Hand-over note: malt mill for the home-brew trade

I visited a chain of home-brew shops. Their customers buy malted barley whole and want to crack it at home on brewing day, with the husks left mostly whole to filter the mash. The shops want a hand-cranked two-roller malt mill. They expect to sell 2,000 a year at a middle price.

**Use**
- One fill holds at least 2.5 kg of malt (about 0.55 kg per litre).
- A 5 kg batch is done in 15 minutes by one adult.
- The roller gap adjusts from 0.8 to 2.2 mm, at each end separately, and stays where it is set. Most people mill near 1 mm.
- Whole kernels, about 3 mm thick, must not slip past the rollers.

**Loads**
- Reckon on 5 N m at the crank shaft in normal milling and 10 N m at most. At 5 N m the hand should push no more than 35 N.
- Stones turn up in malt. A hand pushing 150 N against a jam must not damage anything.
- The hopper takes a 50 N knock at its rim.

**Fitting**
- Users screw the mill to their own board over a bucket, with two M6 screws from below. One end may stand at the board's edge.
- Some will take the crank off and use a cordless drill: a 10 mm round shaft, with at least 50 mm standing clear.
- With the crank off, it stores in a space 300 mm long, 250 mm wide and 320 mm high.
- No more than 3.5 kg.

**Surroundings**
Dusty, in garages and damp kitchens; wiped, never washed. Nothing that the grain touches may rust, and no fastener may work loose into the rollers.

---

**What the brief asks of the rollers**

The rollers must pull in a 3 mm kernel, so I start with their diameter. At a 0.94 mm gap, 32 mm rollers meet the kernel at an angle whose cosine is 32.94/35, or 20°. Friction must exceed tan 20° = 0.36. Smooth steel is doubtful there, so both rollers get a diamond knurl of 2.1 mm pitch. Rollers of 20 mm would need 0.45. Rollers of 40 mm would bite better, but a 127 mm long pair weighs 2.5 kg against 1.6 kg for 32 mm. That would take the mill from 3.22 to about 4.1 kg, over the limit.

The length follows from output. At 90 rpm the surface moves 151 mm/s. Times 127 mm and 0.94 mm, that is 18 cm³/s, or 36 kg/h at 0.55 kg per litre. The batch needs 20 kg/h, so the gap may run little more than half full.

The rollers are 420 stainless at 50 HRC. It resists stones, and 304 cannot be hardened by heat treatment. They are turned and knurled, and the knurl tips are turned back to 32 mm, because raised metal would otherwise close the gap. After vacuum hardening the journals are ground between centres.

**One driven roller**

The crank turns one roller, and the grain drags the other round. Gears would have to stay in mesh while the centres move by at least 1.4 mm, most of the 2 mm working depth of module 1 teeth. The price is an idler that stands still until kernels catch it.

**Setting the gap with a turn**

Sliding bearings would need guideways and a screw at each end. I use eccentrics, which need only round bores. Their bores lie 33.6 mm from the drive shaft, and each carries the idler's journal 0.95 mm off centre. The gap therefore runs from 33.6 − 0.95 − 32 = 0.65 mm to 2.55 mm in half a turn, and the rollers cannot touch. Five ticks on each block mark 0.65, 0.94, 1.6, 2.28 and 2.55 mm.

Grain parts the rollers with an estimated 500 N, 250 N at each end. An M5 eye screw presses on each eccentric's 20 mm barrel, and a locknut secures it. Tightened to 1 N m it gives about 1 kN. Friction then holds about 0.1 × (1,000 × 9.5 + 750 × 10) = 1.7 N m, against the grain's 250 N × 0.95 mm = 0.24 N m.

With one end set fully open and the other closed, the idler tilts 1.9 mm in about 135 mm. Over the 6.4 mm of journal that bears, that takes 0.09 mm. The journals are 7.9 mm in 8 mm bushes, which leaves only 0.01 mm, so free turning at that extreme is to be tested.

**A frame of two blocks and two plates**

A casting needs tooling that 2,000 a year hardly repays, and milling a whole frame from solid wastes most of the bar. Two 12 mm blocks of 6061 aluminium, milled from flat bar, carry the bearings. Two laser-cut 1.52 mm plates of 5052 join them. The plate holes are 4.1 mm for M4 screws, so they also locate the blocks. This matters because the rollers run endwise between bush faces with only 0.4 mm of float. The frame is 153 mm long, 78 mm over the plates and 50 mm high.

Each block has one M6 thread underneath. A 150 N push tips the frame hardest when it lifts the level crank. The grip is then 234 mm from the frame's far edge, and the screws are 37.5 mm from it: 150 × 234/37.5 = about 940 N, mostly on the crank end. A 12 mm deep thread bears that.

**A crank that swings below the board**

At 5 N m and 35 N the crank needs at least 143 mm of radius. To swing above the board, the shaft would have to sit about 150 mm up instead of 22 mm, and the mill would grow to some 400 mm high. So the mill stands at the board's edge, and the crank gets 180 mm.

The arm is C45 steel, 18 × 10 mm, milled from flat bar and zinc-plated. It sits on a 7.9 mm square on the shaft. A 150 N push gives 27 N m there, or 27,000/(0.208 × 7.9³) = about 260 MPa in shear. Even doubled at the root's radius, that is below the hardened steel's shear yield of some 800 MPa. An M6 set screw in the arm's nose takes up the play. Tightened to 5 N m, it presses with about 4 kN, and on a flat that reaches 3 mm from the middle this resists 12 N m before friction is counted, more than the 10 N m of milling.

The grip is a steel tube that spins, greased, on a shouldered C45 axle. An M8 nut clamps the axle to the arm.

**A hopper wider than its frame**

Straight walls above the 129 × 75 mm opening would have to be about 470 mm high to hold 2.5 kg. The walls therefore flare, the ends by 11.5° and the sides by 17°, over 220 mm. The volume is 5.5 litres.

I make four panels of 1.21 mm 5052 sheet, laser-cut and folded, as a moulded hopper would need a tool. Flanges on the end panels lap over the side panels, with three M3 screws at each corner. The screws have their heads inside and self-locking nuts outside.

A lip on each end panel goes down inside its block and is held by one M3 screw from outside. Its nut is clinched into the lip, because a loose one would sit right above the rollers. The flanges' feet stand on the side plates. A 50 N knock at the rim, 225 mm above those screws and with feet 38 mm out, pulls about 300 N. Even one screw alone sees only 60 MPa in shear.

A hand that sweeps down the last grain would come to an open slot above rollers that a drill may be turning, so a fixed grille crosses the hopper. It is 1.21 mm 304 sheet, laser-cut with thirty openings 20 mm square, and lies 131 mm above the rollers. ISO 13857 asks for 120 mm behind openings of that size. Its two long edges are folded up inside the side panels, and each is held by two more of the M3 screws with self-locking nuts, so it comes out only with tools. A hand leaning on its middle with 50 N bends the 53 mm of metal left across the 142 mm span to about 140 MPa if all the bars share it, against a yield of about 210 MPa for 304. How far they share it is to be tested.

**Keeping grain on the right path**

The side panels end in flaps that cover the outer three quarters of the rollers and leave a slot about 15 mm wide. The flap clears the drive roller by 1.9 mm. Over the marked half turn, which is the upper one, the idler's clearance is 1.0 to 2.3 mm. The rollers' ends run 1 mm from the blocks.

An EPDM trim covers the hopper's edge. It is extruded, mitred and bonded into a loop.

**Bought parts and assembly**

Sintered bronze bushes, eye screws, nuts, washers and screws are bought. The screws and nuts that the grain touches are stainless.

1. Press the bushes into the blocks and eccentrics, and put the eccentrics into the blocks from inside.
2. Put both rollers into the crank block and slide the far block on.
3. Screw on the plates, then fit the eye screws with their locknuts.
4. Press the clinch nuts into the lips, bolt the hopper together, screw the grille into it, lower it in, and fit its two retaining screws and the trim.
5. Build the handle, push it on the square and tighten the set screw.

**Check against the brief**

- Fill: met, 5.5 litres or 3.0 kg, level with the rim.
- 5 kg in 15 minutes: to be tested.
- Gap 0.8 to 2.2 mm: met, 0.65 to 2.55 mm. At the least end float, setting the ends that far apart needs a shorter idler, as shown below. Play in the bushes adds up to 0.07 mm under load.
- Gap stays set: holds by the sum above; to be tested over a season.
- Whole kernels held back: met for 3 mm kernels at every marked setting, with at most 2.55 mm between the rollers and 2.3 mm under the flaps. On the unmarked lower half turn the idler's clearance reaches 2.9 mm, and thin kernels may pass, so the knobs need a stop that bars it.
- Hand force: met, 5/0.18 = 28 N.
- 150 N against a jam: to be tested. The shaft's square bears it, but the arm may rock there within 0.1 mm of play. A stone also takes 27 N m/16 mm = 1.7 kN at the roller's surface, far more than grain puts on the bushes and eye screws. Their strength and the eccentrics' hold must be worked out for it before release.
- Knock at the rim: holds by the sum above; to be tested.
- Two M6 screws from below: met, one 12 mm deep thread under each block, 141 mm apart.
- Drill shaft: met in length, 74 mm clear, of which 58 mm is round. The chuck must reach past the 15 mm square at the end, so its grip is to be tested.
- Storage: met, 262 × 217 × 274 mm with the crank off.
- Mass: met, 3.22 kg.
- Rust: aluminium, stainless and bronze touch the grain; hardened 420 in a damp garage is to be tested.
- Dust: wear of the bushes, which lie open to it, is to be tested.
- Loose fasteners: clinched and self-locking nuts answer this; to be tested.
- Middle price: not costed; to be worked out for 2,000 a year before release. Milling the arm is the first place to save.

Some weak spots stay open. The flaps slope only 22.5°, so the last grain may need a sweep, and through the grille only a thin brush reaches it. The grille may also slow the malt. If the batch test shows either, the flaps must be steeper or the openings larger. With all tolerances at their limits, I estimate the end float at 0.1 to 0.7 mm. With its ends set at 0.8 and 2.2 mm, the tilted idler needs 1.4/135 × 11.2 = 0.12 mm, so it must be made 0.1 mm shorter. The bucket must stand clear of the swinging crank, which passes 50 mm outside the frame; the shops must be asked whether their buckets allow that. There is no overload release, so a jam is cleared by turning back.

design.py (build123d, millimetres) builds the pieces and their assembly, and ends with product, the parts list, where each made piece names the folder of its shop programs. Its other words: bodies: what moves as one, the first standing still; joins: how the copies of a body hold; joints: a tree, each at 0 in the pose drawn; after: joints that move first; holds_by: the pair that keeps a setting, or hand, or load; stops: copies that meet at the end of a range; loops: pins that close a linkage; order: each copy with the way it comes from, and how far; show: about six seconds of the product at work; stands: false if it is held, hung or bolted down; mounted: what a wall, door or bench holds; comes_out: pulls right out; edge: stands at a table's edge; carries: the load of its use; yearly: how many are made in a year; spec: the ratings, loads, sizes and flows of such a product.

FILE: design.py
"""Hand-cranked two-roller malt mill. The rollers lie along x; the crank is at -x, the lock screws at -y."""
from math import acos, atan, copysign, cos, degrees, radians, sin, tan

from build123d import *


PLAY = 0.04  # running fits, off the shaft
EDGE, BREAK = 0.5, 0.3  # chamfers on the rollers, and on blocks and barrels
PITCH = {5: 0.8, 8: 1.25}
TAP_DRILL = {4: 3.3, 5: 4.2, 6: 5}
CLEAR = {3: 3.4, 5: 5.5, 8: 8.4}
RUN_OUT = 3  # drilled beyond a blind thread

# Frame
BLOCK_W, BLOCK_H, BLOCK_T = 75, 50, 12
INNER_X = 64.5  # inner faces of the blocks
SCREW_X = INNER_X + BLOCK_T / 2
PLATE_T, PLATE_R = 1.52, 1
PLATE_Y = BLOCK_W / 2 + PLATE_T
PLATE_M, PLATE_SCREW_L, PLATE_THREAD, PLATE_SCREW_Z = 4, 10, 10, (8, 42)
PLATE_HOLE = 4.1  # drilled close, so that the screws space the blocks within 0.1 and keep their bores in line
WASHER_D, WASHER_BORE, WASHER_T = 9, 4.3, 0.8
AXIS_Y, AXIS_Z = 16.8, 22  # drive shaft at +y, knobs at -y
SHAFT_PASS_D, KNOB_PASS_D = 12.5, 13  # where shaft and knobs leave the blocks; a knob's raised knurl goes through
KEEP_M, KEEP_L, KEEP_Z, KEEP_BORE_D, KEEP_BORE_DEPTH = 3, 10, 45, 7, 6.5  # hopper retaining screws
KEEP_HOLE = 4  # wide, so that a screw finds its nut wherever the hopper's feet set it
MOUNT_M, MOUNT_THREAD = 6, 12  # M6 x 1 under each block, for the user's board
TICK_FROM, TICK_L, TICK_DEPTH, TICK_ANGLES = 8, 5, 0.25, range(0, 181, 45)  # gaps of 0.65, 0.94, 1.6, 2.28 and 2.55

# Rollers and their bushes
ROLLER_D, ROLLER_L = 32, 127  # over the tips of the diamond knurl, which are turned to this size after knurling
KNURL_PITCH = 2.1  # the teeth are not drawn
ROOT_R = 0.5  # at the journals' shoulders, within the bushes' chamfers
CENTRE_DEPTH, CENTRE_ANGLE = 3, 60  # the journals are ground between centres
SHAFT_D, IDLER_JOURNAL_D = 10, 8  # the shaft also takes a 10 mm drill chuck
DRIVE_BUSH_D, DRIVE_BUSH_L, IDLER_BUSH_D, IDLER_BUSH_L = 14, 10, 12, 8  # sintered bushes in H7 seats
BUSH_OVER = 0.04  # the bushes are sold this much over size (s7)
IDLER_PLAY = 0.1  # lets the idler lie askew while one end is set before the other
BUSH_PROUD, BUSH_EDGE = 0.8, 0.4  # the roller shoulders run on the bush ends, with 0.4 of float
SQUARE, SQUARE_R = 8, 0.8  # the crank drives through a solid square; the radius in its hole's corners and at its root
SQUARE_PLAY, SQUARE_OUT = 0.1, 5  # the crank screw takes up the play; the shaft's end stands out of the arm

# Gap setting
THROW, SET_ANGLE = 0.95, 45  # set this far up from the narrowest gap: 0.94, with the idler close under its flap
BARREL_D, BARREL_L = 20, 10
GROOVE_D, GROOVE_W = 19, 5.5  # keeps the lock screw's marks off the running face
KNOB_D, KNOB_OUT, KNOB_KNURL, KNOB_EDGE = 12, 24, 12, 1
LOCK_M, LOCK_L, NECK_D, NECK_L, EYE_D, EYE_WIRE = 5, 20, 7, 4, 20, 4
EYE_TURN = (0, 32)

# Crank
CRANK_R, CRANK_ANGLE, ARM_X = 180, 31, 136
ARM_W, ARM_T, ARM_EDGE, ARM_NOSE = 18, 10, 1, 10  # the nose reaches this far past the shaft's axis
CRANK_M, CRANK_SCREW_L = 6, 6  # a set screw in the nose presses the square against the far side of its hole
GRIP_D, GRIP_L, CAP_T, CAP_EDGE = 16, 85, 3, 0.8  # the axle's head caps the grip
GRIP_BORE, GRIP_PLAY, GRIP_FLOAT = 12.5, 0.1, 0.2  # it spins, greased, on the axle's plain shank
AXLE_M, STUD_L, STUD_THREAD, STUD_EDGE = 8, 19, 12, 0.8  # the nut draws the shank's shoulder against the arm
STUD_KEY, STUD_MOUTH, STUD_HOLE_DEPTH = 4, 5.2, 6  # a hexagon socket holds the axle while the nut is tightened

# Hopper
SHEET = 1.21
BEND_R, CORNER_R = 1.3, 2
HOPPER_H, END_LEAN, SIDE_LEAN = 220, 11.5, 17  # from the top of the frame to the middle of the rim
FLANGE_W, FLANGE_START, FLANGE_END_ANGLE = 9.5, 6, 75
SEAM_M, SEAM_SCREW_L, SEAM_COUNT, SEAM_PITCH, SEAM_INSET = 3, 8, 3, 104, 4.5
LIP_L = 10  # lies against the block and carries the retaining nut
FLAP_SLOPE, FEED_SLOT = 22.5, 16
GRILLE_UP, GRILLE_L = 127, 173  # its tabs begin this far up the side walls, which keeps fingers off the rollers
GRILLE_HOLE, GRILLE_PITCH, GRILLE_ROWS = 20, 28, (6, 5)
RIM_W, RIM_H = 5, 7.5
RIM_SLOT, RIM_SEAT = 0.8, 1.5  # the slot pinches the sheet, whose edge stands this far above the rim's middle

# Standard fasteners
PAN_HEAD = {3: (5.6, 2.4), 4: (8, 3.1)}  # ISO 7045: across, high
BUTTON_HEAD = {3: (5.7, 1.65, 2)}  # ISO 7380: across, high, key
NUT = {3: (5.5, 2.4), 5: (8, 4.7), 8: (13, 6.8)}  # ISO 4032: across flats, high
NYLOC = {3: (5.2, 4)}  # ISO 10511: across the collar, high
CLINCH = {3: (6.3, 1.5, 4.2, 0.9)}  # self-clinching nut: across, high, shank across, shank long

UP = (Align.CENTER, Align.CENTER, Align.MIN)
DOWN = (Align.CENTER, Align.CENTER, Align.MAX)
FROM_EDGE = (Align.CENTER, Align.MIN)
HALVES = (Rot(0, 0, 0), Rot(0, 0, 180))
FLIP = Rot(180, 0, 0)

# A hopper wall's plane is its outer face, with y up the slope from the top of the frame and z inward.
A, B = radians(END_LEAN), radians(SIDE_LEAN)
END_WALL = Plane((-INNER_X, 0, BLOCK_H), (0, 1, 0), (cos(A), 0, sin(A)))
SIDE_WALL = Plane((0, -BLOCK_W / 2, BLOCK_H), (-1, 0, 0), (0, cos(B), sin(B)))
END_SLOPE, SIDE_SLOPE = (HOPPER_H / cos(lean) - SHEET / 2 * tan(lean) + RIM_SEAT for lean in (A, B))
FLANGE_ANGLE = degrees(acos(sin(A) * sin(B)))
END_RIM = END_WALL.location * Pos(0, END_SLOPE - RIM_SEAT, SHEET / 2)
SIDE_RIM = SIDE_WALL.location * Pos(0, SIDE_SLOPE - RIM_SEAT, SHEET / 2)
GRILLE_BEND = (SIDE_WALL.location * Pos(0, GRILLE_UP, 2 * SHEET + BEND_R)).position  # on the axis of its front bend

PLATE_HOLES = [(s * SCREW_X, z) for s in (-1, 1) for z in PLATE_SCREW_Z]
# Tapped holes in a block's edges: y, z, the way in, thread, thread depth
BLOCK_TAPS = [(s * BLOCK_W / 2, z, (0, -s, 0), PLATE_M, PLATE_THREAD) for s in (-1, 1) for z in PLATE_SCREW_Z] + [
    (-BLOCK_W / 2, AXIS_Z, (0, 1, 0), LOCK_M, BLOCK_W / 2 - AXIS_Y - BARREL_D / 2 + RUN_OUT),
    (0, 0, (0, 0, 1), MOUNT_M, MOUNT_THREAD)]


def make_crank_block():
    """End block, with its inner face at x = 0."""
    outer = Plane.YZ.offset(-BLOCK_T)
    with BuildPart() as block:
        with BuildSketch(outer):
            Rectangle(BLOCK_W, BLOCK_H, align=FROM_EDGE)
        extrude(amount=BLOCK_T)
        with Locations(Plane.YZ.location * Pos(AXIS_Y, AXIS_Z)):
            CounterBoreHole(SHAFT_PASS_D / 2, DRIVE_BUSH_D / 2, DRIVE_BUSH_L - BUSH_PROUD)
        with Locations(Plane.YZ.location * Pos(-AXIS_Y, AXIS_Z)):
            CounterBoreHole(KNOB_PASS_D / 2, BARREL_D / 2, BARREL_L)
        rims = block.edges().group_by(Axis.X)
        chamfer(rims[0] + rims[-1], BREAK)
        with Locations(Plane((-BLOCK_T, 0, KEEP_Z), z_dir=(-1, 0, 0))):
            CounterBoreHole(KEEP_HOLE / 2, KEEP_BORE_D / 2, KEEP_BORE_DEPTH)
        for y, z, way, m, depth in BLOCK_TAPS:
            with Locations(Plane((-BLOCK_T / 2, y, z), z_dir=way)):
                Hole(m / 2, depth)
                Hole(TAP_DRILL[m] / 2, depth + RUN_OUT)
        with Locations([outer.location * Pos(-AXIS_Y, AXIS_Z) * Rot(0, 0, a) * Pos(TICK_FROM, 0) for a in TICK_ANGLES]):
            add(tick(), mode=Mode.SUBTRACT)
    return block.part


def make_far_block():
    return mirror(make_crank_block(), Plane.YZ)


def tick():
    """The vee of an engraved line, along x."""
    with BuildPart() as vee:
        with BuildSketch(Plane.YZ):
            RegularPolygon(TICK_DEPTH, 4)
        extrude(amount=TICK_L)
    return vee.part


def make_back_plate():  # the front plate without the lock screw holes
    with BuildPart() as plate:
        with BuildSketch():
            RectangleRounded(2 * (INNER_X + BLOCK_T), BLOCK_H, PLATE_R, align=FROM_EDGE)
        extrude(amount=PLATE_T)
        with Locations(PLATE_HOLES):
            Hole(PLATE_HOLE / 2)
    return plate.part


def make_front_plate():
    with BuildPart() as plate:
        add(make_back_plate())
        with Locations((-SCREW_X, AXIS_Z), (SCREW_X, AXIS_Z)):
            Hole(CLEAR[LOCK_M] / 2)
    return plate.part


def roller(journal_d, back, front):
    """A roller about its middle, with journals that end at z = -back and z = front."""
    with BuildPart() as turned:
        Cylinder(ROLLER_D / 2, ROLLER_L)
        with Locations((0, 0, -back)):
            Cylinder(journal_d / 2, back + front, align=UP)
        journal_rims, body_rims = turned.edges().filter_by(GeomType.CIRCLE).group_by(SortBy.RADIUS)
        back_end, *roots, front_end = journal_rims.sort_by(Axis.Z)
        fillet(roots, ROOT_R)
        chamfer([back_end, front_end, *body_rims], EDGE)
        with Locations(Pos(0, 0, -back), Pos(0, 0, front) * FLIP):
            Cone(CENTRE_DEPTH * tan(radians(CENTRE_ANGLE / 2)), 0, CENTRE_DEPTH, align=UP, mode=Mode.SUBTRACT)
    return turned.part


def make_drive_roller():
    with BuildPart() as drive:
        add(roller(SHAFT_D - PLAY, ROLLER_L / 2 + DRIVE_BUSH_L, ARM_X + ARM_T + SQUARE_OUT))
        for angle in range(0, 360, 90):
            with BuildSketch(Plane.XZ.rotated((0, 0, angle))):
                with Locations(((SQUARE - SQUARE_PLAY) / 2, ARM_X - SQUARE_R)):
                    RectangleRounded(SHAFT_D, 2 * ARM_T, SQUARE_R, align=(Align.MIN, Align.MIN))
            extrude(amount=SHAFT_D, both=True, mode=Mode.SUBTRACT)
    return drive.part


def make_idler_roller():  # runs free in the eccentrics
    end = ROLLER_L / 2 + IDLER_BUSH_L - EDGE
    return roller(IDLER_JOURNAL_D - IDLER_PLAY, end, end)


def make_eccentric():
    """Barrel and knob; the bush seat is off centre toward +x, and the index line points that way."""
    top = BLOCK_T + KNOB_OUT
    with BuildPart() as eccentric:
        Cylinder((BARREL_D - PLAY) / 2, BARREL_L, align=UP)
        chamfer(eccentric.edges().filter_by(GeomType.CIRCLE), BREAK)
        with BuildSketch(Plane.XY.offset(BLOCK_T / 2)):
            Circle(BARREL_D / 2)
            Circle(GROOVE_D / 2, mode=Mode.SUBTRACT)
        extrude(amount=GROOVE_W / 2, both=True, mode=Mode.SUBTRACT)
        Cylinder(KNOB_D / 2, top, align=UP)
        chamfer(eccentric.edges().sort_by(Axis.Z)[-1], KNOB_EDGE)
        with Locations(Pos(THROW, 0) * FLIP):
            CounterSinkHole(IDLER_BUSH_D / 2, IDLER_BUSH_D / 2 + BREAK, IDLER_BUSH_L - BUSH_PROUD, 90)
        with Locations((KNOB_D / 2 - TICK_L, 0, top)):
            add(tick(), mode=Mode.SUBTRACT)
    return eccentric.part


def arm_outline(stock=0):
    with BuildSketch() as outline:
        with Locations((-ARM_NOSE - stock, 0)):
            SlotOverall(ARM_NOSE + CRANK_R + ARM_W / 2 + 2 * stock, ARM_W + 2 * stock, align=(Align.MIN, Align.CENTER))
    return outline.sketch


def make_crank_arm():
    with BuildPart() as arm:
        extrude(arm_outline(), ARM_T)
        fillet(arm.edges().filter_by(Plane.XY), ARM_EDGE)
        with BuildSketch():
            RectangleRounded(SQUARE, SQUARE, SQUARE_R)
        extrude(amount=ARM_T, mode=Mode.SUBTRACT)
        with Locations(Plane((-ARM_NOSE, 0, ARM_T / 2), z_dir=(-1, 0, 0))):
            Hole(CRANK_M / 2, ARM_NOSE)
        with Locations((CRANK_R, 0, ARM_T)):
            CounterSinkHole(CLEAR[AXLE_M] / 2, CLEAR[AXLE_M] / 2 + BREAK, counter_sink_angle=90)
    return arm.part


def make_grip():
    with BuildPart() as grip:
        Cylinder(GRIP_D / 2, GRIP_L, align=UP)
        Hole(GRIP_BORE / 2)
        chamfer(grip.edges().filter_by(GeomType.CIRCLE), BREAK)
    return grip.part


def make_axle_bolt():
    """The grip's axle, with its shoulder at z = 0: cap and shank above, the stud below."""
    with BuildPart() as axle:
        Cylinder((GRIP_BORE - GRIP_PLAY) / 2, GRIP_L + 2 * GRIP_FLOAT, align=UP)
        with Locations((0, 0, GRIP_L + 2 * GRIP_FLOAT)):
            Cylinder(GRIP_D / 2, CAP_T, align=UP)
        fillet(axle.edges().sort_by(Axis.Z)[-1], CAP_EDGE)
        chamfer(axle.edges().filter_by(GeomType.CIRCLE).group_by(SortBy.RADIUS)[-1].sort_by(Axis.Z)[0], BREAK)
        Cylinder(AXLE_M / 2, STUD_L, align=DOWN)
        chamfer(axle.edges().sort_by(Axis.Z)[0], STUD_EDGE)
        with Locations(Pos(0, 0, -STUD_L) * FLIP):
            CounterSinkHole(STUD_KEY / 2, STUD_MOUTH / 2, STUD_HOLE_DEPTH, CENTRE_ANGLE)
        with BuildSketch(Plane.XY.offset(-STUD_L)):
            RegularPolygon(STUD_KEY / 2, 6, major_radius=False)
        extrude(amount=STUD_KEY, mode=Mode.SUBTRACT)
    return axle.part


def bend_frames(start, end, angle):
    """For a bend on the left of a wall's edge: the middle of that edge, of the bend's axis, and of the leg's root."""
    edge = Plane((start + end) / 2, end - start, (0, 0, 1)).location
    rise = SHEET + BEND_R if angle > 0 else -BEND_R
    pivot = edge * Pos(0, 0, rise)
    return edge, pivot, pivot * Rot(angle, 0, 0) * Pos(0, 0, -rise)


def folded(wall, legs):
    """A sheet panel from the sketch of its wall and its legs (start, end, angle, sketch)."""
    with BuildPart() as panel:
        extrude(wall, SHEET)
        for start, end, angle, leg in legs:
            edge, pivot, root = bend_frames(start, end, angle)
            with BuildSketch(edge * Rot(90, 0, 0)):
                Rectangle((end - start).length, SHEET, align=FROM_EDGE)
            revolve(axis=Axis(pivot.position, (end - start) * angle), revolution_arc=abs(angle))
            with BuildSketch(root):
                add(leg)
            extrude(amount=SHEET)
    return panel.part


def wall_corners(half, taper, y):
    """Left and right ends of a wall's flat at height y, where the corner bends begin."""
    x = half + y * taper - (BEND_R + SHEET) * tan(radians(FLANGE_ANGLE / 2)) / cos(atan(taper))
    return Vector(-x, y), Vector(x, y)


def end_corners(y):
    return wall_corners(BLOCK_W / 2 + SHEET / cos(B), cos(A) * tan(B), y)


def side_corners(y):
    return wall_corners(INNER_X, cos(B) * tan(A), y)


def flange_edges():
    low, high = end_corners(FLANGE_START), end_corners(END_SLOPE - FLANGE_START)
    return (low[0], high[0]), (high[1], low[1])


def seam_places():
    """The corner screws, on the outside of the flanges, with z inward."""
    row = GridLocations(SEAM_PITCH, 0, SEAM_COUNT, 1).local_locations
    return [half * END_WALL.location * bend_frames(*edge, FLANGE_ANGLE)[2] * Pos(0, SEAM_INSET) * place
            for half in HALVES for edge in flange_edges() for place in row]


def flange_sketch(start, end):
    """A flange runs on below its bend as a foot, which stands on the edge of a side plate so that the hopper cannot rock."""
    root = Plane(END_WALL.location * bend_frames(start, end, FLANGE_ANGLE)[2])
    up, half = copysign(1, root.x_dir.Z), (end - start).length / 2
    head = [(up * (half - y / tan(radians(FLANGE_END_ANGLE))), y) for y in (0, FLANGE_W)]
    foot = [((BLOCK_H - root.origin.Z - y * root.y_dir.Z) / root.x_dir.Z, y) for y in (FLANGE_W, 0)]
    with BuildSketch() as flange:
        Polygon(*head, *foot, align=None)
        fillet(flange.vertices().group_by(Axis.Y)[-1], CORNER_R)
        with Locations((0, SEAM_INSET)), GridLocations(SEAM_PITCH, 0, SEAM_COUNT, 1):
            Circle(CLEAR[SEAM_M] / 2, mode=Mode.SUBTRACT)
    return flange.sketch


def end_panel_sketches():
    """An end wall: two flanges lap over the side walls, and a lip with a clinched nut is screwed to the block."""
    knee = BEND_R * tan(A / 2)
    low, high = end_corners(knee), end_corners(END_SLOPE)
    with BuildSketch() as wall:
        Polygon(*low, *high[::-1], align=None)
    with BuildSketch() as lip:
        Rectangle(2 * low[1].X, LIP_L, align=FROM_EDGE)
        fillet(lip.vertices().group_by(Axis.Y)[-1], CORNER_R)
        with Locations((0, BLOCK_H - KEEP_Z - knee)):
            Circle(CLINCH[KEEP_M][2] / 2, mode=Mode.SUBTRACT)
    return wall.sketch, [(*low[::-1], -END_LEAN, lip.sketch), *[(*edge, FLANGE_ANGLE, flange_sketch(*edge)) for edge in flange_edges()]]


def side_panel_sketches():
    """A side wall, whose flap covers the outer three quarters of a roller."""
    angle = 90 - SIDE_LEAN - FLAP_SLOPE
    knee = (BEND_R + SHEET) * tan(radians(angle / 2))
    low, high = side_corners(knee), side_corners(SIDE_SLOPE)
    holes = [SIDE_WALL.to_local_coords(place.position) for place in seam_places() + grille_places() if place.position.Y < 0]
    with BuildSketch() as wall:
        Polygon(*low, *high[::-1], align=None)
        fillet(wall.vertices().group_by(Axis.Y)[-1], CORNER_R)
        with Locations([(hole.X, hole.Y) for hole in holes]):
            Circle(CLEAR[SEAM_M] / 2, mode=Mode.SUBTRACT)
    with BuildSketch() as flap:
        Rectangle(2 * low[1].X, (BLOCK_W - FEED_SLOT) / 2 / cos(radians(FLAP_SLOPE)) - knee, align=FROM_EDGE)
        fillet(flap.vertices().group_by(Axis.Y)[-1], CORNER_R)
    return wall.sketch, [(*low[::-1], angle, flap.sketch)]


def make_end_panel():
    return folded(*end_panel_sketches())


def make_side_panel():
    return folded(*side_panel_sketches())


def grille_places():
    """The grille's screws, on the outside of the side panels, with z inward."""
    return [half * SIDE_WALL.location * Pos(s * SEAM_PITCH / 2, GRILLE_UP + SEAM_INSET) for half in HALVES for s in (-1, 1)]


def make_grille():
    """A finger guard across the hopper, with its underside at z = 0; two tabs turn up inside the side panels."""
    x, y = GRILLE_L / 2, -GRILLE_BEND.Y
    with BuildSketch() as wall:
        Rectangle(2 * x, 2 * y)
        with GridLocations(GRILLE_PITCH, GRILLE_PITCH, *GRILLE_ROWS):
            RectangleRounded(GRILLE_HOLE, GRILLE_HOLE, CORNER_R, mode=Mode.SUBTRACT)
    with BuildSketch() as tab:
        Rectangle(2 * x, FLANGE_W, align=FROM_EDGE)
        fillet(tab.vertices().group_by(Axis.Y)[-1], CORNER_R)
        with Locations((0, SEAM_INSET)), GridLocations(SEAM_PITCH, 0, 2, 1):
            Circle(CLEAR[SEAM_M] / 2, mode=Mode.SUBTRACT)
    return folded(wall.sketch, [(Vector(-s * x, s * y), Vector(s * x, s * y), 90 - SIDE_LEAN, tab.sketch) for s in (-1, 1)])


def rim_section():
    """Rubber edge trim, with x up the wall."""
    with BuildSketch() as section:
        SlotOverall(RIM_H, RIM_W)
        with Locations((RIM_SEAT, 0)):
            Rectangle(RIM_H, RIM_SLOT, align=(Align.MAX, Align.CENTER), mode=Mode.SUBTRACT)
    return section.sketch


def rim(half_length, lean):
    """A length of trim, mitred so that the joints stand upright when it leans with its wall."""
    with BuildPart() as strip:
        with BuildSketch(Plane.YZ):
            add(rim_section())
        extrude(amount=half_length + RIM_H, both=True)
        for s in (-1, 1):
            split(bisect_by=Plane((s * half_length, 0, 0), z_dir=(-s, sin(lean), -cos(lean))))
    return strip.part


def make_end_rim():
    return rim(-SIDE_RIM.position.Y, A)


def make_side_rim():
    return rim(-END_RIM.position.X, B)


def make_bush(bore, d, length):
    with BuildPart() as bush:
        Cylinder((d + BUSH_OVER) / 2, length, align=UP)
        Hole(bore / 2)
        chamfer(bush.edges().filter_by(GeomType.CIRCLE), BUSH_EDGE)
    return bush.part


def make_washer():
    with BuildPart() as washer:
        Cylinder(WASHER_D / 2, WASHER_T, align=UP)
        Hole(WASHER_BORE / 2)
    return washer.part


def make_nut(m):
    flats, high = NUT[m]
    with BuildPart() as nut:
        Cylinder(0.6 * flats, high, align=UP)
        chamfer(nut.edges().filter_by(GeomType.CIRCLE), 0.1 * flats)
        with BuildSketch():
            RegularPolygon(flats / 2, 6, major_radius=False)
        extrude(amount=high, mode=Mode.INTERSECT)
        Hole(m / 2)
    return nut.part


def make_nyloc_nut(m):
    d, high = NYLOC[m]
    with BuildPart() as nut:
        Cylinder(d / 2, high, align=UP)
        fillet(nut.edges().sort_by(Axis.Z)[-1], m / 5)
        add(make_nut(m))
        Hole(m / 2)
    return nut.part


def make_clinch_nut(m):
    d, high, shank_d, shank_l = CLINCH[m]
    with BuildPart() as nut:
        Cylinder(d / 2, high, align=UP)
        Cylinder(shank_d / 2, shank_l, align=DOWN)
        Hole(m / 2)
    return nut.part


def shank(m, length):
    with BuildPart() as thread:
        Cylinder(m / 2, length, align=DOWN)
        chamfer(thread.edges().sort_by(Axis.Z)[0], m / 10)
    return thread.part

def make_pan_screw(m, length):
    d, high = PAN_HEAD[m]
    with BuildPart() as screw:
        Cylinder(d / 2, high, align=UP)
        fillet(screw.edges().sort_by(Axis.Z)[-1], high / 2)
        with BuildSketch(Plane.XY.offset(high)):
            Rectangle(m, m / 5)
            Rectangle(m / 5, m)
        extrude(amount=-high / 2, mode=Mode.SUBTRACT)
        add(shank(m, length))
    return screw.part


def make_button_screw(m, length):
    d, high, key = BUTTON_HEAD[m]
    with BuildPart() as screw:
        Cylinder(d / 2, high, align=UP)
        fillet(screw.edges().sort_by(Axis.Z)[-1], 0.85 * high)
        with BuildSketch(Plane.XY.offset(high)):
            RegularPolygon(key / 2, 6, major_radius=False)
        extrude(amount=-key / 2, mode=Mode.SUBTRACT)
        add(shank(m, length))
    return screw.part


def make_set_screw(m, length):
    with BuildPart() as screw:
        add(shank(m, length))
        with BuildSketch():
            RegularPolygon(m / 4, 6, major_radius=False)
        extrude(amount=-0.4 * length, mode=Mode.SUBTRACT)
    return screw.part


def make_lock_screw():
    with BuildPart() as screw:
        Cylinder(NECK_D / 2, NECK_L + EYE_WIRE / 4, align=UP)
        fillet(screw.edges().sort_by(Axis.Z)[-1], NECK_D / 3)
        with Locations((0, 0, NECK_L + EYE_D / 2 - EYE_WIRE / 4)):
            Torus((EYE_D - EYE_WIRE) / 2, EYE_WIRE / 2, rotation=(90, 0, 0))
        add(shank(LOCK_M, LOCK_L))
    return screw.part


# Places in the assembly; z points outward from the middle of the mill.
THROW_WAY = Vector(0, cos(radians(SET_ANGLE)), sin(radians(SET_ANGLE)))
IDLER_AT = Vector(0, -AXIS_Y, AXIS_Z) + THROW_WAY * THROW
CRANK = Pos(0, AXIS_Y, AXIS_Z) * Rot(-CRANK_ANGLE, -90, 0)
HANDLE = CRANK * Pos(CRANK_R, 0, ARM_X)
LOCK_Y = AXIS_Y + GROOVE_D / 2 + LOCK_L

def endwise(x, y, z):
    """A place at the crank end and its twin at the far end."""
    return [Plane((s * x, y, z), THROW_WAY, (s, 0, 0)).location for s in (-1, 1)]


if __name__ == "__main__":
    eccentric, end_panel, side_panel = make_eccentric(), make_end_panel(), make_side_panel()
    end_rim, side_rim, washer, lock_screw = make_end_rim(), make_side_rim(), make_washer(), make_lock_screw()
    drive_bush = make_bush(SHAFT_D, DRIVE_BUSH_D, DRIVE_BUSH_L)
    idler_bush = make_bush(IDLER_JOURNAL_D, IDLER_BUSH_D, IDLER_BUSH_L)
    plate_screw = make_pan_screw(PLATE_M, PLATE_SCREW_L)
    keep_screw = make_pan_screw(KEEP_M, KEEP_L)
    seam_screw = make_button_screw(SEAM_M, SEAM_SCREW_L)
    locknut, seam_nut, keep_nut = make_nut(LOCK_M), make_nyloc_nut(SEAM_M), make_clinch_nut(KEEP_M)
    front = Plane.XZ.offset(BLOCK_W / 2).location
    knobs = endwise(INNER_X, -AXIS_Y, AXIS_Z)
    plate_holes = [half * front * Pos(x, z, PLATE_T) for half in HALVES for x, z in PLATE_HOLES]
    locks = [Pos(s * SCREW_X, 0, AXIS_Z) * Rot(90, 0, -turn) for s, turn in zip((-1, 1), EYE_TURN)]
    assembly = Compound(children=[
        Pos(-INNER_X, 0, 0) * make_crank_block(),  # Crank block-1
        Pos(INNER_X, 0, 0) * make_far_block(),  # Far block-1
        front * make_front_plate(),  # Front plate-1
        HALVES[1] * front * make_back_plate(),  # Back plate-1
        *[place * washer for place in plate_holes],  # Washer
        *[place * Pos(0, 0, WASHER_T) * plate_screw for place in plate_holes],  # Plate screw
        *[place * drive_bush for place in endwise(INNER_X - BUSH_PROUD, AXIS_Y, AXIS_Z)],  # Drive bush
        *[place * eccentric for place in knobs],  # Eccentric
        *[place * Pos(THROW, 0, -BUSH_PROUD) * idler_bush for place in knobs],  # Idler bush
        *[place * Pos(0, 0, LOCK_Y) * lock_screw for place in locks],  # Lock screw
        *[place * Pos(0, 0, PLATE_Y) * locknut for place in locks],  # Locknut
        CRANK * make_drive_roller(),  # Drive roller-1
        Pos(IDLER_AT) * Rot(0, 90, 0) * make_idler_roller(),  # Idler roller-1
        CRANK * Pos(0, 0, ARM_X) * make_crank_arm(),  # Crank arm-1
        CRANK * Pos(-(SQUARE - SQUARE_PLAY) / 2 - CRANK_SCREW_L, 0, ARM_X + ARM_T / 2) * Rot(0, -90, 0) * make_set_screw(CRANK_M, CRANK_SCREW_L),  # Crank screw-1
        HANDLE * Pos(0, 0, ARM_T + GRIP_FLOAT) * make_grip(),  # Grip-1
        HANDLE * Pos(0, 0, ARM_T) * make_axle_bolt(),  # Axle bolt-1
        HANDLE * FLIP * make_nut(AXLE_M),  # Axle nut-1
        *[half * END_WALL.location * end_panel for half in HALVES],  # End panel
        *[half * SIDE_WALL.location * side_panel for half in HALVES],  # Side panel
        Pos(0, 0, GRILLE_BEND.Z - SHEET - BEND_R) * make_grille(),  # Grille-1
        *[place * Pos(0, 0, 2 * SHEET) * seam_screw for place in seam_places() + grille_places()],  # Hopper screw
        *[place * FLIP * seam_nut for place in seam_places() + grille_places()],  # Hopper nut
        *[place * keep_screw for place in endwise(INNER_X + BLOCK_T - KEEP_BORE_DEPTH, 0, KEEP_Z)],  # Retaining screw
        *[place * FLIP * keep_nut for place in endwise(INNER_X - SHEET, 0, KEEP_Z)],  # Retaining nut
        *[half * END_RIM * end_rim for half in HALVES],  # End rim
        *[half * SIDE_RIM * side_rim for half in HALVES],  # Side rim
    ])


def put(name, numbers, way, travel):
    return {"put": [f"{name}-{n}" for n in numbers], "from": list(way), "travel": travel}


LEFT, RIGHT, FRONT, BACK, ABOVE = (-1, 0, 0), (1, 0, 0), (0, -1, 0), (0, 1, 0), (0, 0, 1)
FRONT_SEAMS, BACK_SEAMS = (1, 2, 3, 10, 11, 12), range(4, 10)
STAINLESS = {"material": "stainless steel 304", "finish": "stainless steel"}  # fasteners that the grain touches
ENDS = (("near", -SCREW_X, 1), ("far", SCREW_X, 2))
NUTS_SLACK, UNLOCKED = {"near nut": 90, "far nut": 90}, {"near lock": 180, "far lock": 180}
NUT_TURNS = (LOCK_Y - PLATE_Y - NUT[LOCK_M][1]) / PITCH[LOCK_M]  # from the plate to the eye's neck
LOCK_TURNS = LOCK_L / PITCH[LOCK_M] + 1  # until the screw is clear of block and plate; its nut comes out with it

product = {
    "name": "Hand-cranked two-roller malt mill",
    "yearly": 2000,
    "pieces": {
        "Crank block": {"folder": "crank_block", "material": "aluminium 6061-T6", "finish": "aluminium"},
        "Far block": {"folder": "far_block", "material": "aluminium 6061-T6", "finish": "aluminium"},
        "Front plate": {"folder": "front_plate", "material": "aluminium 5052-H32", "finish": "bright aluminium"},
        "Back plate": {"folder": "back_plate", "material": "aluminium 5052-H32", "finish": "bright aluminium"},
        "Drive roller": {"folder": "drive_roller", "material": "stainless steel 420", "finish": "stainless steel"},
        "Idler roller": {"folder": "idler_roller", "material": "stainless steel 420", "finish": "stainless steel"},
        "Eccentric": {"folder": "eccentric", "material": "stainless steel 303", "finish": "stainless steel"},
        "Crank arm": {"folder": "crank_arm", "material": "steel C45", "finish": "zinc steel"},
        "Grip": {"folder": "grip", "material": "mild steel S235", "finish": "zinc steel"},
        "Axle bolt": {"folder": "axle_bolt", "material": "steel C45", "finish": "zinc steel"},
        "End panel": {"folder": "end_panel", "material": "aluminium 5052-H32", "finish": "bright aluminium"},
        "Side panel": {"folder": "side_panel", "material": "aluminium 5052-H32", "finish": "bright aluminium"},
        "Grille": {"folder": "grille", "material": "stainless steel 304", "finish": "stainless steel"},
        "End rim": {"folder": "end_rim", "material": "rubber EPDM", "finish": "black rubber"},
        "Side rim": {"folder": "side_rim", "material": "rubber EPDM", "finish": "black rubber"},
        "Drive bush": {"bought": "sintered bronze bush 10 x 14 x 10", "material": "sintered bronze", "finish": "bronze", "grams": 5},
        "Idler bush": {"bought": "sintered bronze bush 8 x 12 x 8", "material": "sintered bronze", "finish": "bronze", "grams": 3.3},
        "Lock screw": {"bought": "eye screw M5 x 20, eye 12, zinc plated steel", "material": "zinc steel", "finish": "zinc steel", "grams": 10,
                       "threads": [{"male": True, "d": LOCK_M, "pitch": PITCH[LOCK_M], "from": [0, 0, 0], "to": [0, 0, -LOCK_L]}]},
        "Locknut": {"bought": "ISO4032 M5"},
        "Plate screw": {"bought": "ISO7045 M4x10"},  # with a thread-locking patch
        "Washer": {"bought": "ISO7089 M4"},
        "Retaining screw": {"bought": "ISO7045 M3x10", **STAINLESS},
        "Retaining nut": {"bought": "CLINCH M3", **STAINLESS},
        "Hopper screw": {"bought": "ISO7380 M3x8", **STAINLESS},
        "Hopper nut": {"bought": "ISO10511 M3", **STAINLESS},
        "Crank screw": {"bought": "ISO4026 M6x6"},  # with a thread-locking patch
        "Axle nut": {"bought": "ISO4032 M8"},
    },
    "bodies": {
        "frame": ["Crank block-1", "Far block-1"],
        "crank": ["Drive roller-1", "Crank arm-1", "Crank screw-1", "Axle bolt-1", "Axle nut-1"],
        "grip": ["Grip-1"],
        "near knob": ["Eccentric-1", "Idler bush-1"],
        "far knob": ["Eccentric-2", "Idler bush-2"],
        "idler": ["Idler roller-1"],
        "near lock screw": ["Lock screw-1"],
        "far lock screw": ["Lock screw-2"],
        "near locknut": ["Locknut-1"],
        "far locknut": ["Locknut-2"],
    },
    "joins": [
        ["Drive bush-1", "Crank block-1", "press"],
        ["Drive bush-2", "Far block-1", "press"],
        *[[f"Idler bush-{n}", f"Eccentric-{n}", "press"] for n in (1, 2)],
        *[[f"Retaining nut-{n}", f"End panel-{n}", "press"] for n in (1, 2)],
        *[[f"{wall} rim-{n}", f"{wall} panel-{n}", "clamp"] for wall in ("End", "Side") for n in (1, 2)],
        *[[f"End rim-{n}", f"Side rim-{k}", "glue"] for n in (1, 2) for k in (1, 2)],
    ],
    "joints": [
        {"name": "crank", "type": "hinge", "on": "frame", "moves": "crank", "at": [0, AXIS_Y, AXIS_Z], "axis": RIGHT, "holds_by": "hand"},
        {"name": "grip", "type": "hinge", "on": "crank", "moves": "grip", "at": HANDLE.position, "axis": RIGHT},
        *[{"name": f"{end} lock", "type": "screw", "on": "frame", "moves": f"{end} lock screw", "at": [x, -PLATE_Y, AXIS_Z], "axis": FRONT,
           "pitch": PITCH[LOCK_M], "range": [0, 360 * LOCK_TURNS], "after": NUTS_SLACK, "comes_out": True} for end, x, n in ENDS],
        *[{"name": f"{end} nut", "type": "screw", "on": f"{end} lock screw", "moves": f"{end} locknut", "at": [x, -PLATE_Y, AXIS_Z], "axis": FRONT,
           "pitch": PITCH[LOCK_M], "range": [0, 360 * NUT_TURNS]} for end, x, n in ENDS],
        *[{"name": f"{end} gap", "type": "hinge", "on": "frame", "moves": f"{end} knob", "at": [x, -AXIS_Y, AXIS_Z], "axis": RIGHT,
           "after": NUTS_SLACK | UNLOCKED, "holds_by": [f"Lock screw-{n}", f"Eccentric-{n}"]} for end, x, n in ENDS],
        {"name": "idler", "type": "hinge", "on": "near knob", "moves": "idler", "at": IDLER_AT, "axis": RIGHT},
    ],
    "loops": [{"between": ["idler", "far knob"], "at": IDLER_AT + (INNER_X, 0, 0), "axis": RIGHT}],
    "stops": [
        *[{"joint": f"{end} lock", "at": 0, "between": [f"Lock screw-{n}", f"Eccentric-{n}"]} for end, x, n in ENDS],
        *[{"joint": f"{end} nut", "at": 0, "between": [f"Locknut-{n}", "Front plate-1"]} for end, x, n in ENDS],
        *[{"joint": f"{end} nut", "at": 360 * NUT_TURNS, "between": [f"Locknut-{n}", f"Lock screw-{n}"]} for end, x, n in ENDS],
    ],
    "order": [
        {"group": "near eccentric", "steps": [{"put": ["Eccentric-1"]}, put("Idler bush", [1], RIGHT, 15)]},
        {"group": "far eccentric", "steps": [{"put": ["Eccentric-2"]}, put("Idler bush", [2], LEFT, 15)]},
        {"group": "far end", "steps": [{"put": ["Far block-1"]}, put("Drive bush", [2], LEFT, 15), {"put": ["@far eccentric"], "from": LEFT, "travel": 45}]},
        {"put": ["Crank block-1"]},
        put("Drive bush", [1], RIGHT, 15),
        {"put": ["@near eccentric"], "from": RIGHT, "travel": 45},
        put("Drive roller", [1], RIGHT, 90),
        put("Idler roller", [1], RIGHT, 150),
        {"put": ["@far end"], "from": RIGHT, "travel": 20},
        put("Front plate", [1], FRONT, 20),
        put("Washer", range(1, 5), FRONT, 10),
        put("Plate screw", range(1, 5), FRONT, 20),
        put("Back plate", [1], BACK, 20),
        put("Washer", range(5, 9), BACK, 10),
        put("Plate screw", range(5, 9), BACK, 20),
        {"group": "near eye", "steps": [{"put": ["Lock screw-1"]}, put("Locknut", [1], BACK, 25)]},
        {"put": ["@near eye"], "from": FRONT, "travel": 25},
        {"group": "far eye", "steps": [{"put": ["Lock screw-2"]}, put("Locknut", [2], BACK, 25)]},
        {"put": ["@far eye"], "from": FRONT, "travel": 25},
        {"group": "near wall", "steps": [{"put": ["End panel-1"]}, put("Retaining nut", [1], RIGHT, 10)]},
        {"group": "far wall", "steps": [{"put": ["End panel-2"]}, put("Retaining nut", [2], LEFT, 10)]},
        {"group": "hopper", "steps": [
            {"put": ["Side panel-1"]},
            {"put": ["@near wall"], "from": LEFT, "travel": 60},
            {"put": ["@far wall"], "from": RIGHT, "travel": 60},
            put("Hopper screw", FRONT_SEAMS, (0, cos(B), sin(B)), 15),
            put("Hopper nut", FRONT_SEAMS, (0, -cos(B), -sin(B)), 15),
            put("Side panel", [2], ABOVE, 250),
            put("Hopper screw", BACK_SEAMS, (0, -cos(B), sin(B)), 15),
            put("Hopper nut", BACK_SEAMS, (0, cos(B), -sin(B)), 15),
            put("Grille", [1], ABOVE, 110),
            put("Hopper screw", (13, 14), (0, cos(B), sin(B)), 15),
            put("Hopper nut", (13, 14), (0, -cos(B), -sin(B)), 15),
            put("Hopper screw", (15, 16), (0, -cos(B), sin(B)), 15),
            put("Hopper nut", (15, 16), (0, cos(B), -sin(B)), 15)]},
        {"put": ["@hopper"], "from": ABOVE, "travel": 30},
        put("Retaining screw", [1], LEFT, 25),
        put("Retaining screw", [2], RIGHT, 25),
        # The four lengths of trim are bonded into a loop first, and stretched over the edge one side at a time
        put("Side rim", [1], (0, -sin(B), cos(B)), 15),
        put("Side rim", [2], (0, sin(B), cos(B)), 15),
        put("End rim", [1], (-sin(A), 0, cos(A)), 15),
        put("End rim", [2], (sin(A), 0, cos(A)), 15),
        {"group": "handle", "steps": [{"put": ["Crank arm-1"]}, put("Grip", [1], LEFT, 20), put("Axle bolt", [1], LEFT, 135), put("Axle nut", [1], RIGHT, 15)]},
        {"put": ["@handle"], "from": LEFT, "travel": 20},
        put("Crank screw", [1], (0, -sin(radians(CRANK_ANGLE)), -cos(radians(CRANK_ANGLE))), 10),
    ],
    "show": [
        {"move": NUTS_SLACK, "seconds": 0.3},
        {"move": UNLOCKED, "seconds": 0.4},
        {"move": {"near gap": 180 - SET_ANGLE}, "seconds": 0.8},
        {"move": {"near gap": 0}, "seconds": 0.8},
        {"move": {"near lock": 0, "far lock": 0}, "seconds": 0.4},
        {"move": {"near nut": 0, "far nut": 0}, "seconds": 0.3},
        {"move": {"crank": 1080, "grip": -1080, "idler": -1080}, "seconds": 3.5, "steady": True},
    ],
    "carries": [{"on": ["Side panel-1", "Side panel-2"], "newtons": 30}],  # a full hopper
    "stands": False,
    "mounted": ["Crank block-1", "Far block-1"],  # screwed to a board, with the crank beyond its edge
    "edge": [-1, 0, INNER_X + BLOCK_T],
    "spec": {"loads": [{"joint": "crank", "newton_metres": 10},  # the most in steady milling
                       {"joint": "crank", "newtons": 150},  # a hand's full force against a jam
                       {"on": "Idler roller-1", "newtons": 500, "way": FRONT, "at": IDLER_AT},  # the grain parts the rollers
                       {"on": "Side panel-1", "newtons": 50, "way": BACK, "at": SIDE_RIM.position}],  # a knock at the rim
             "mates": [["Crank block-1", "M6"], ["Far block-1", "M6"]], "grams": 3225},
}
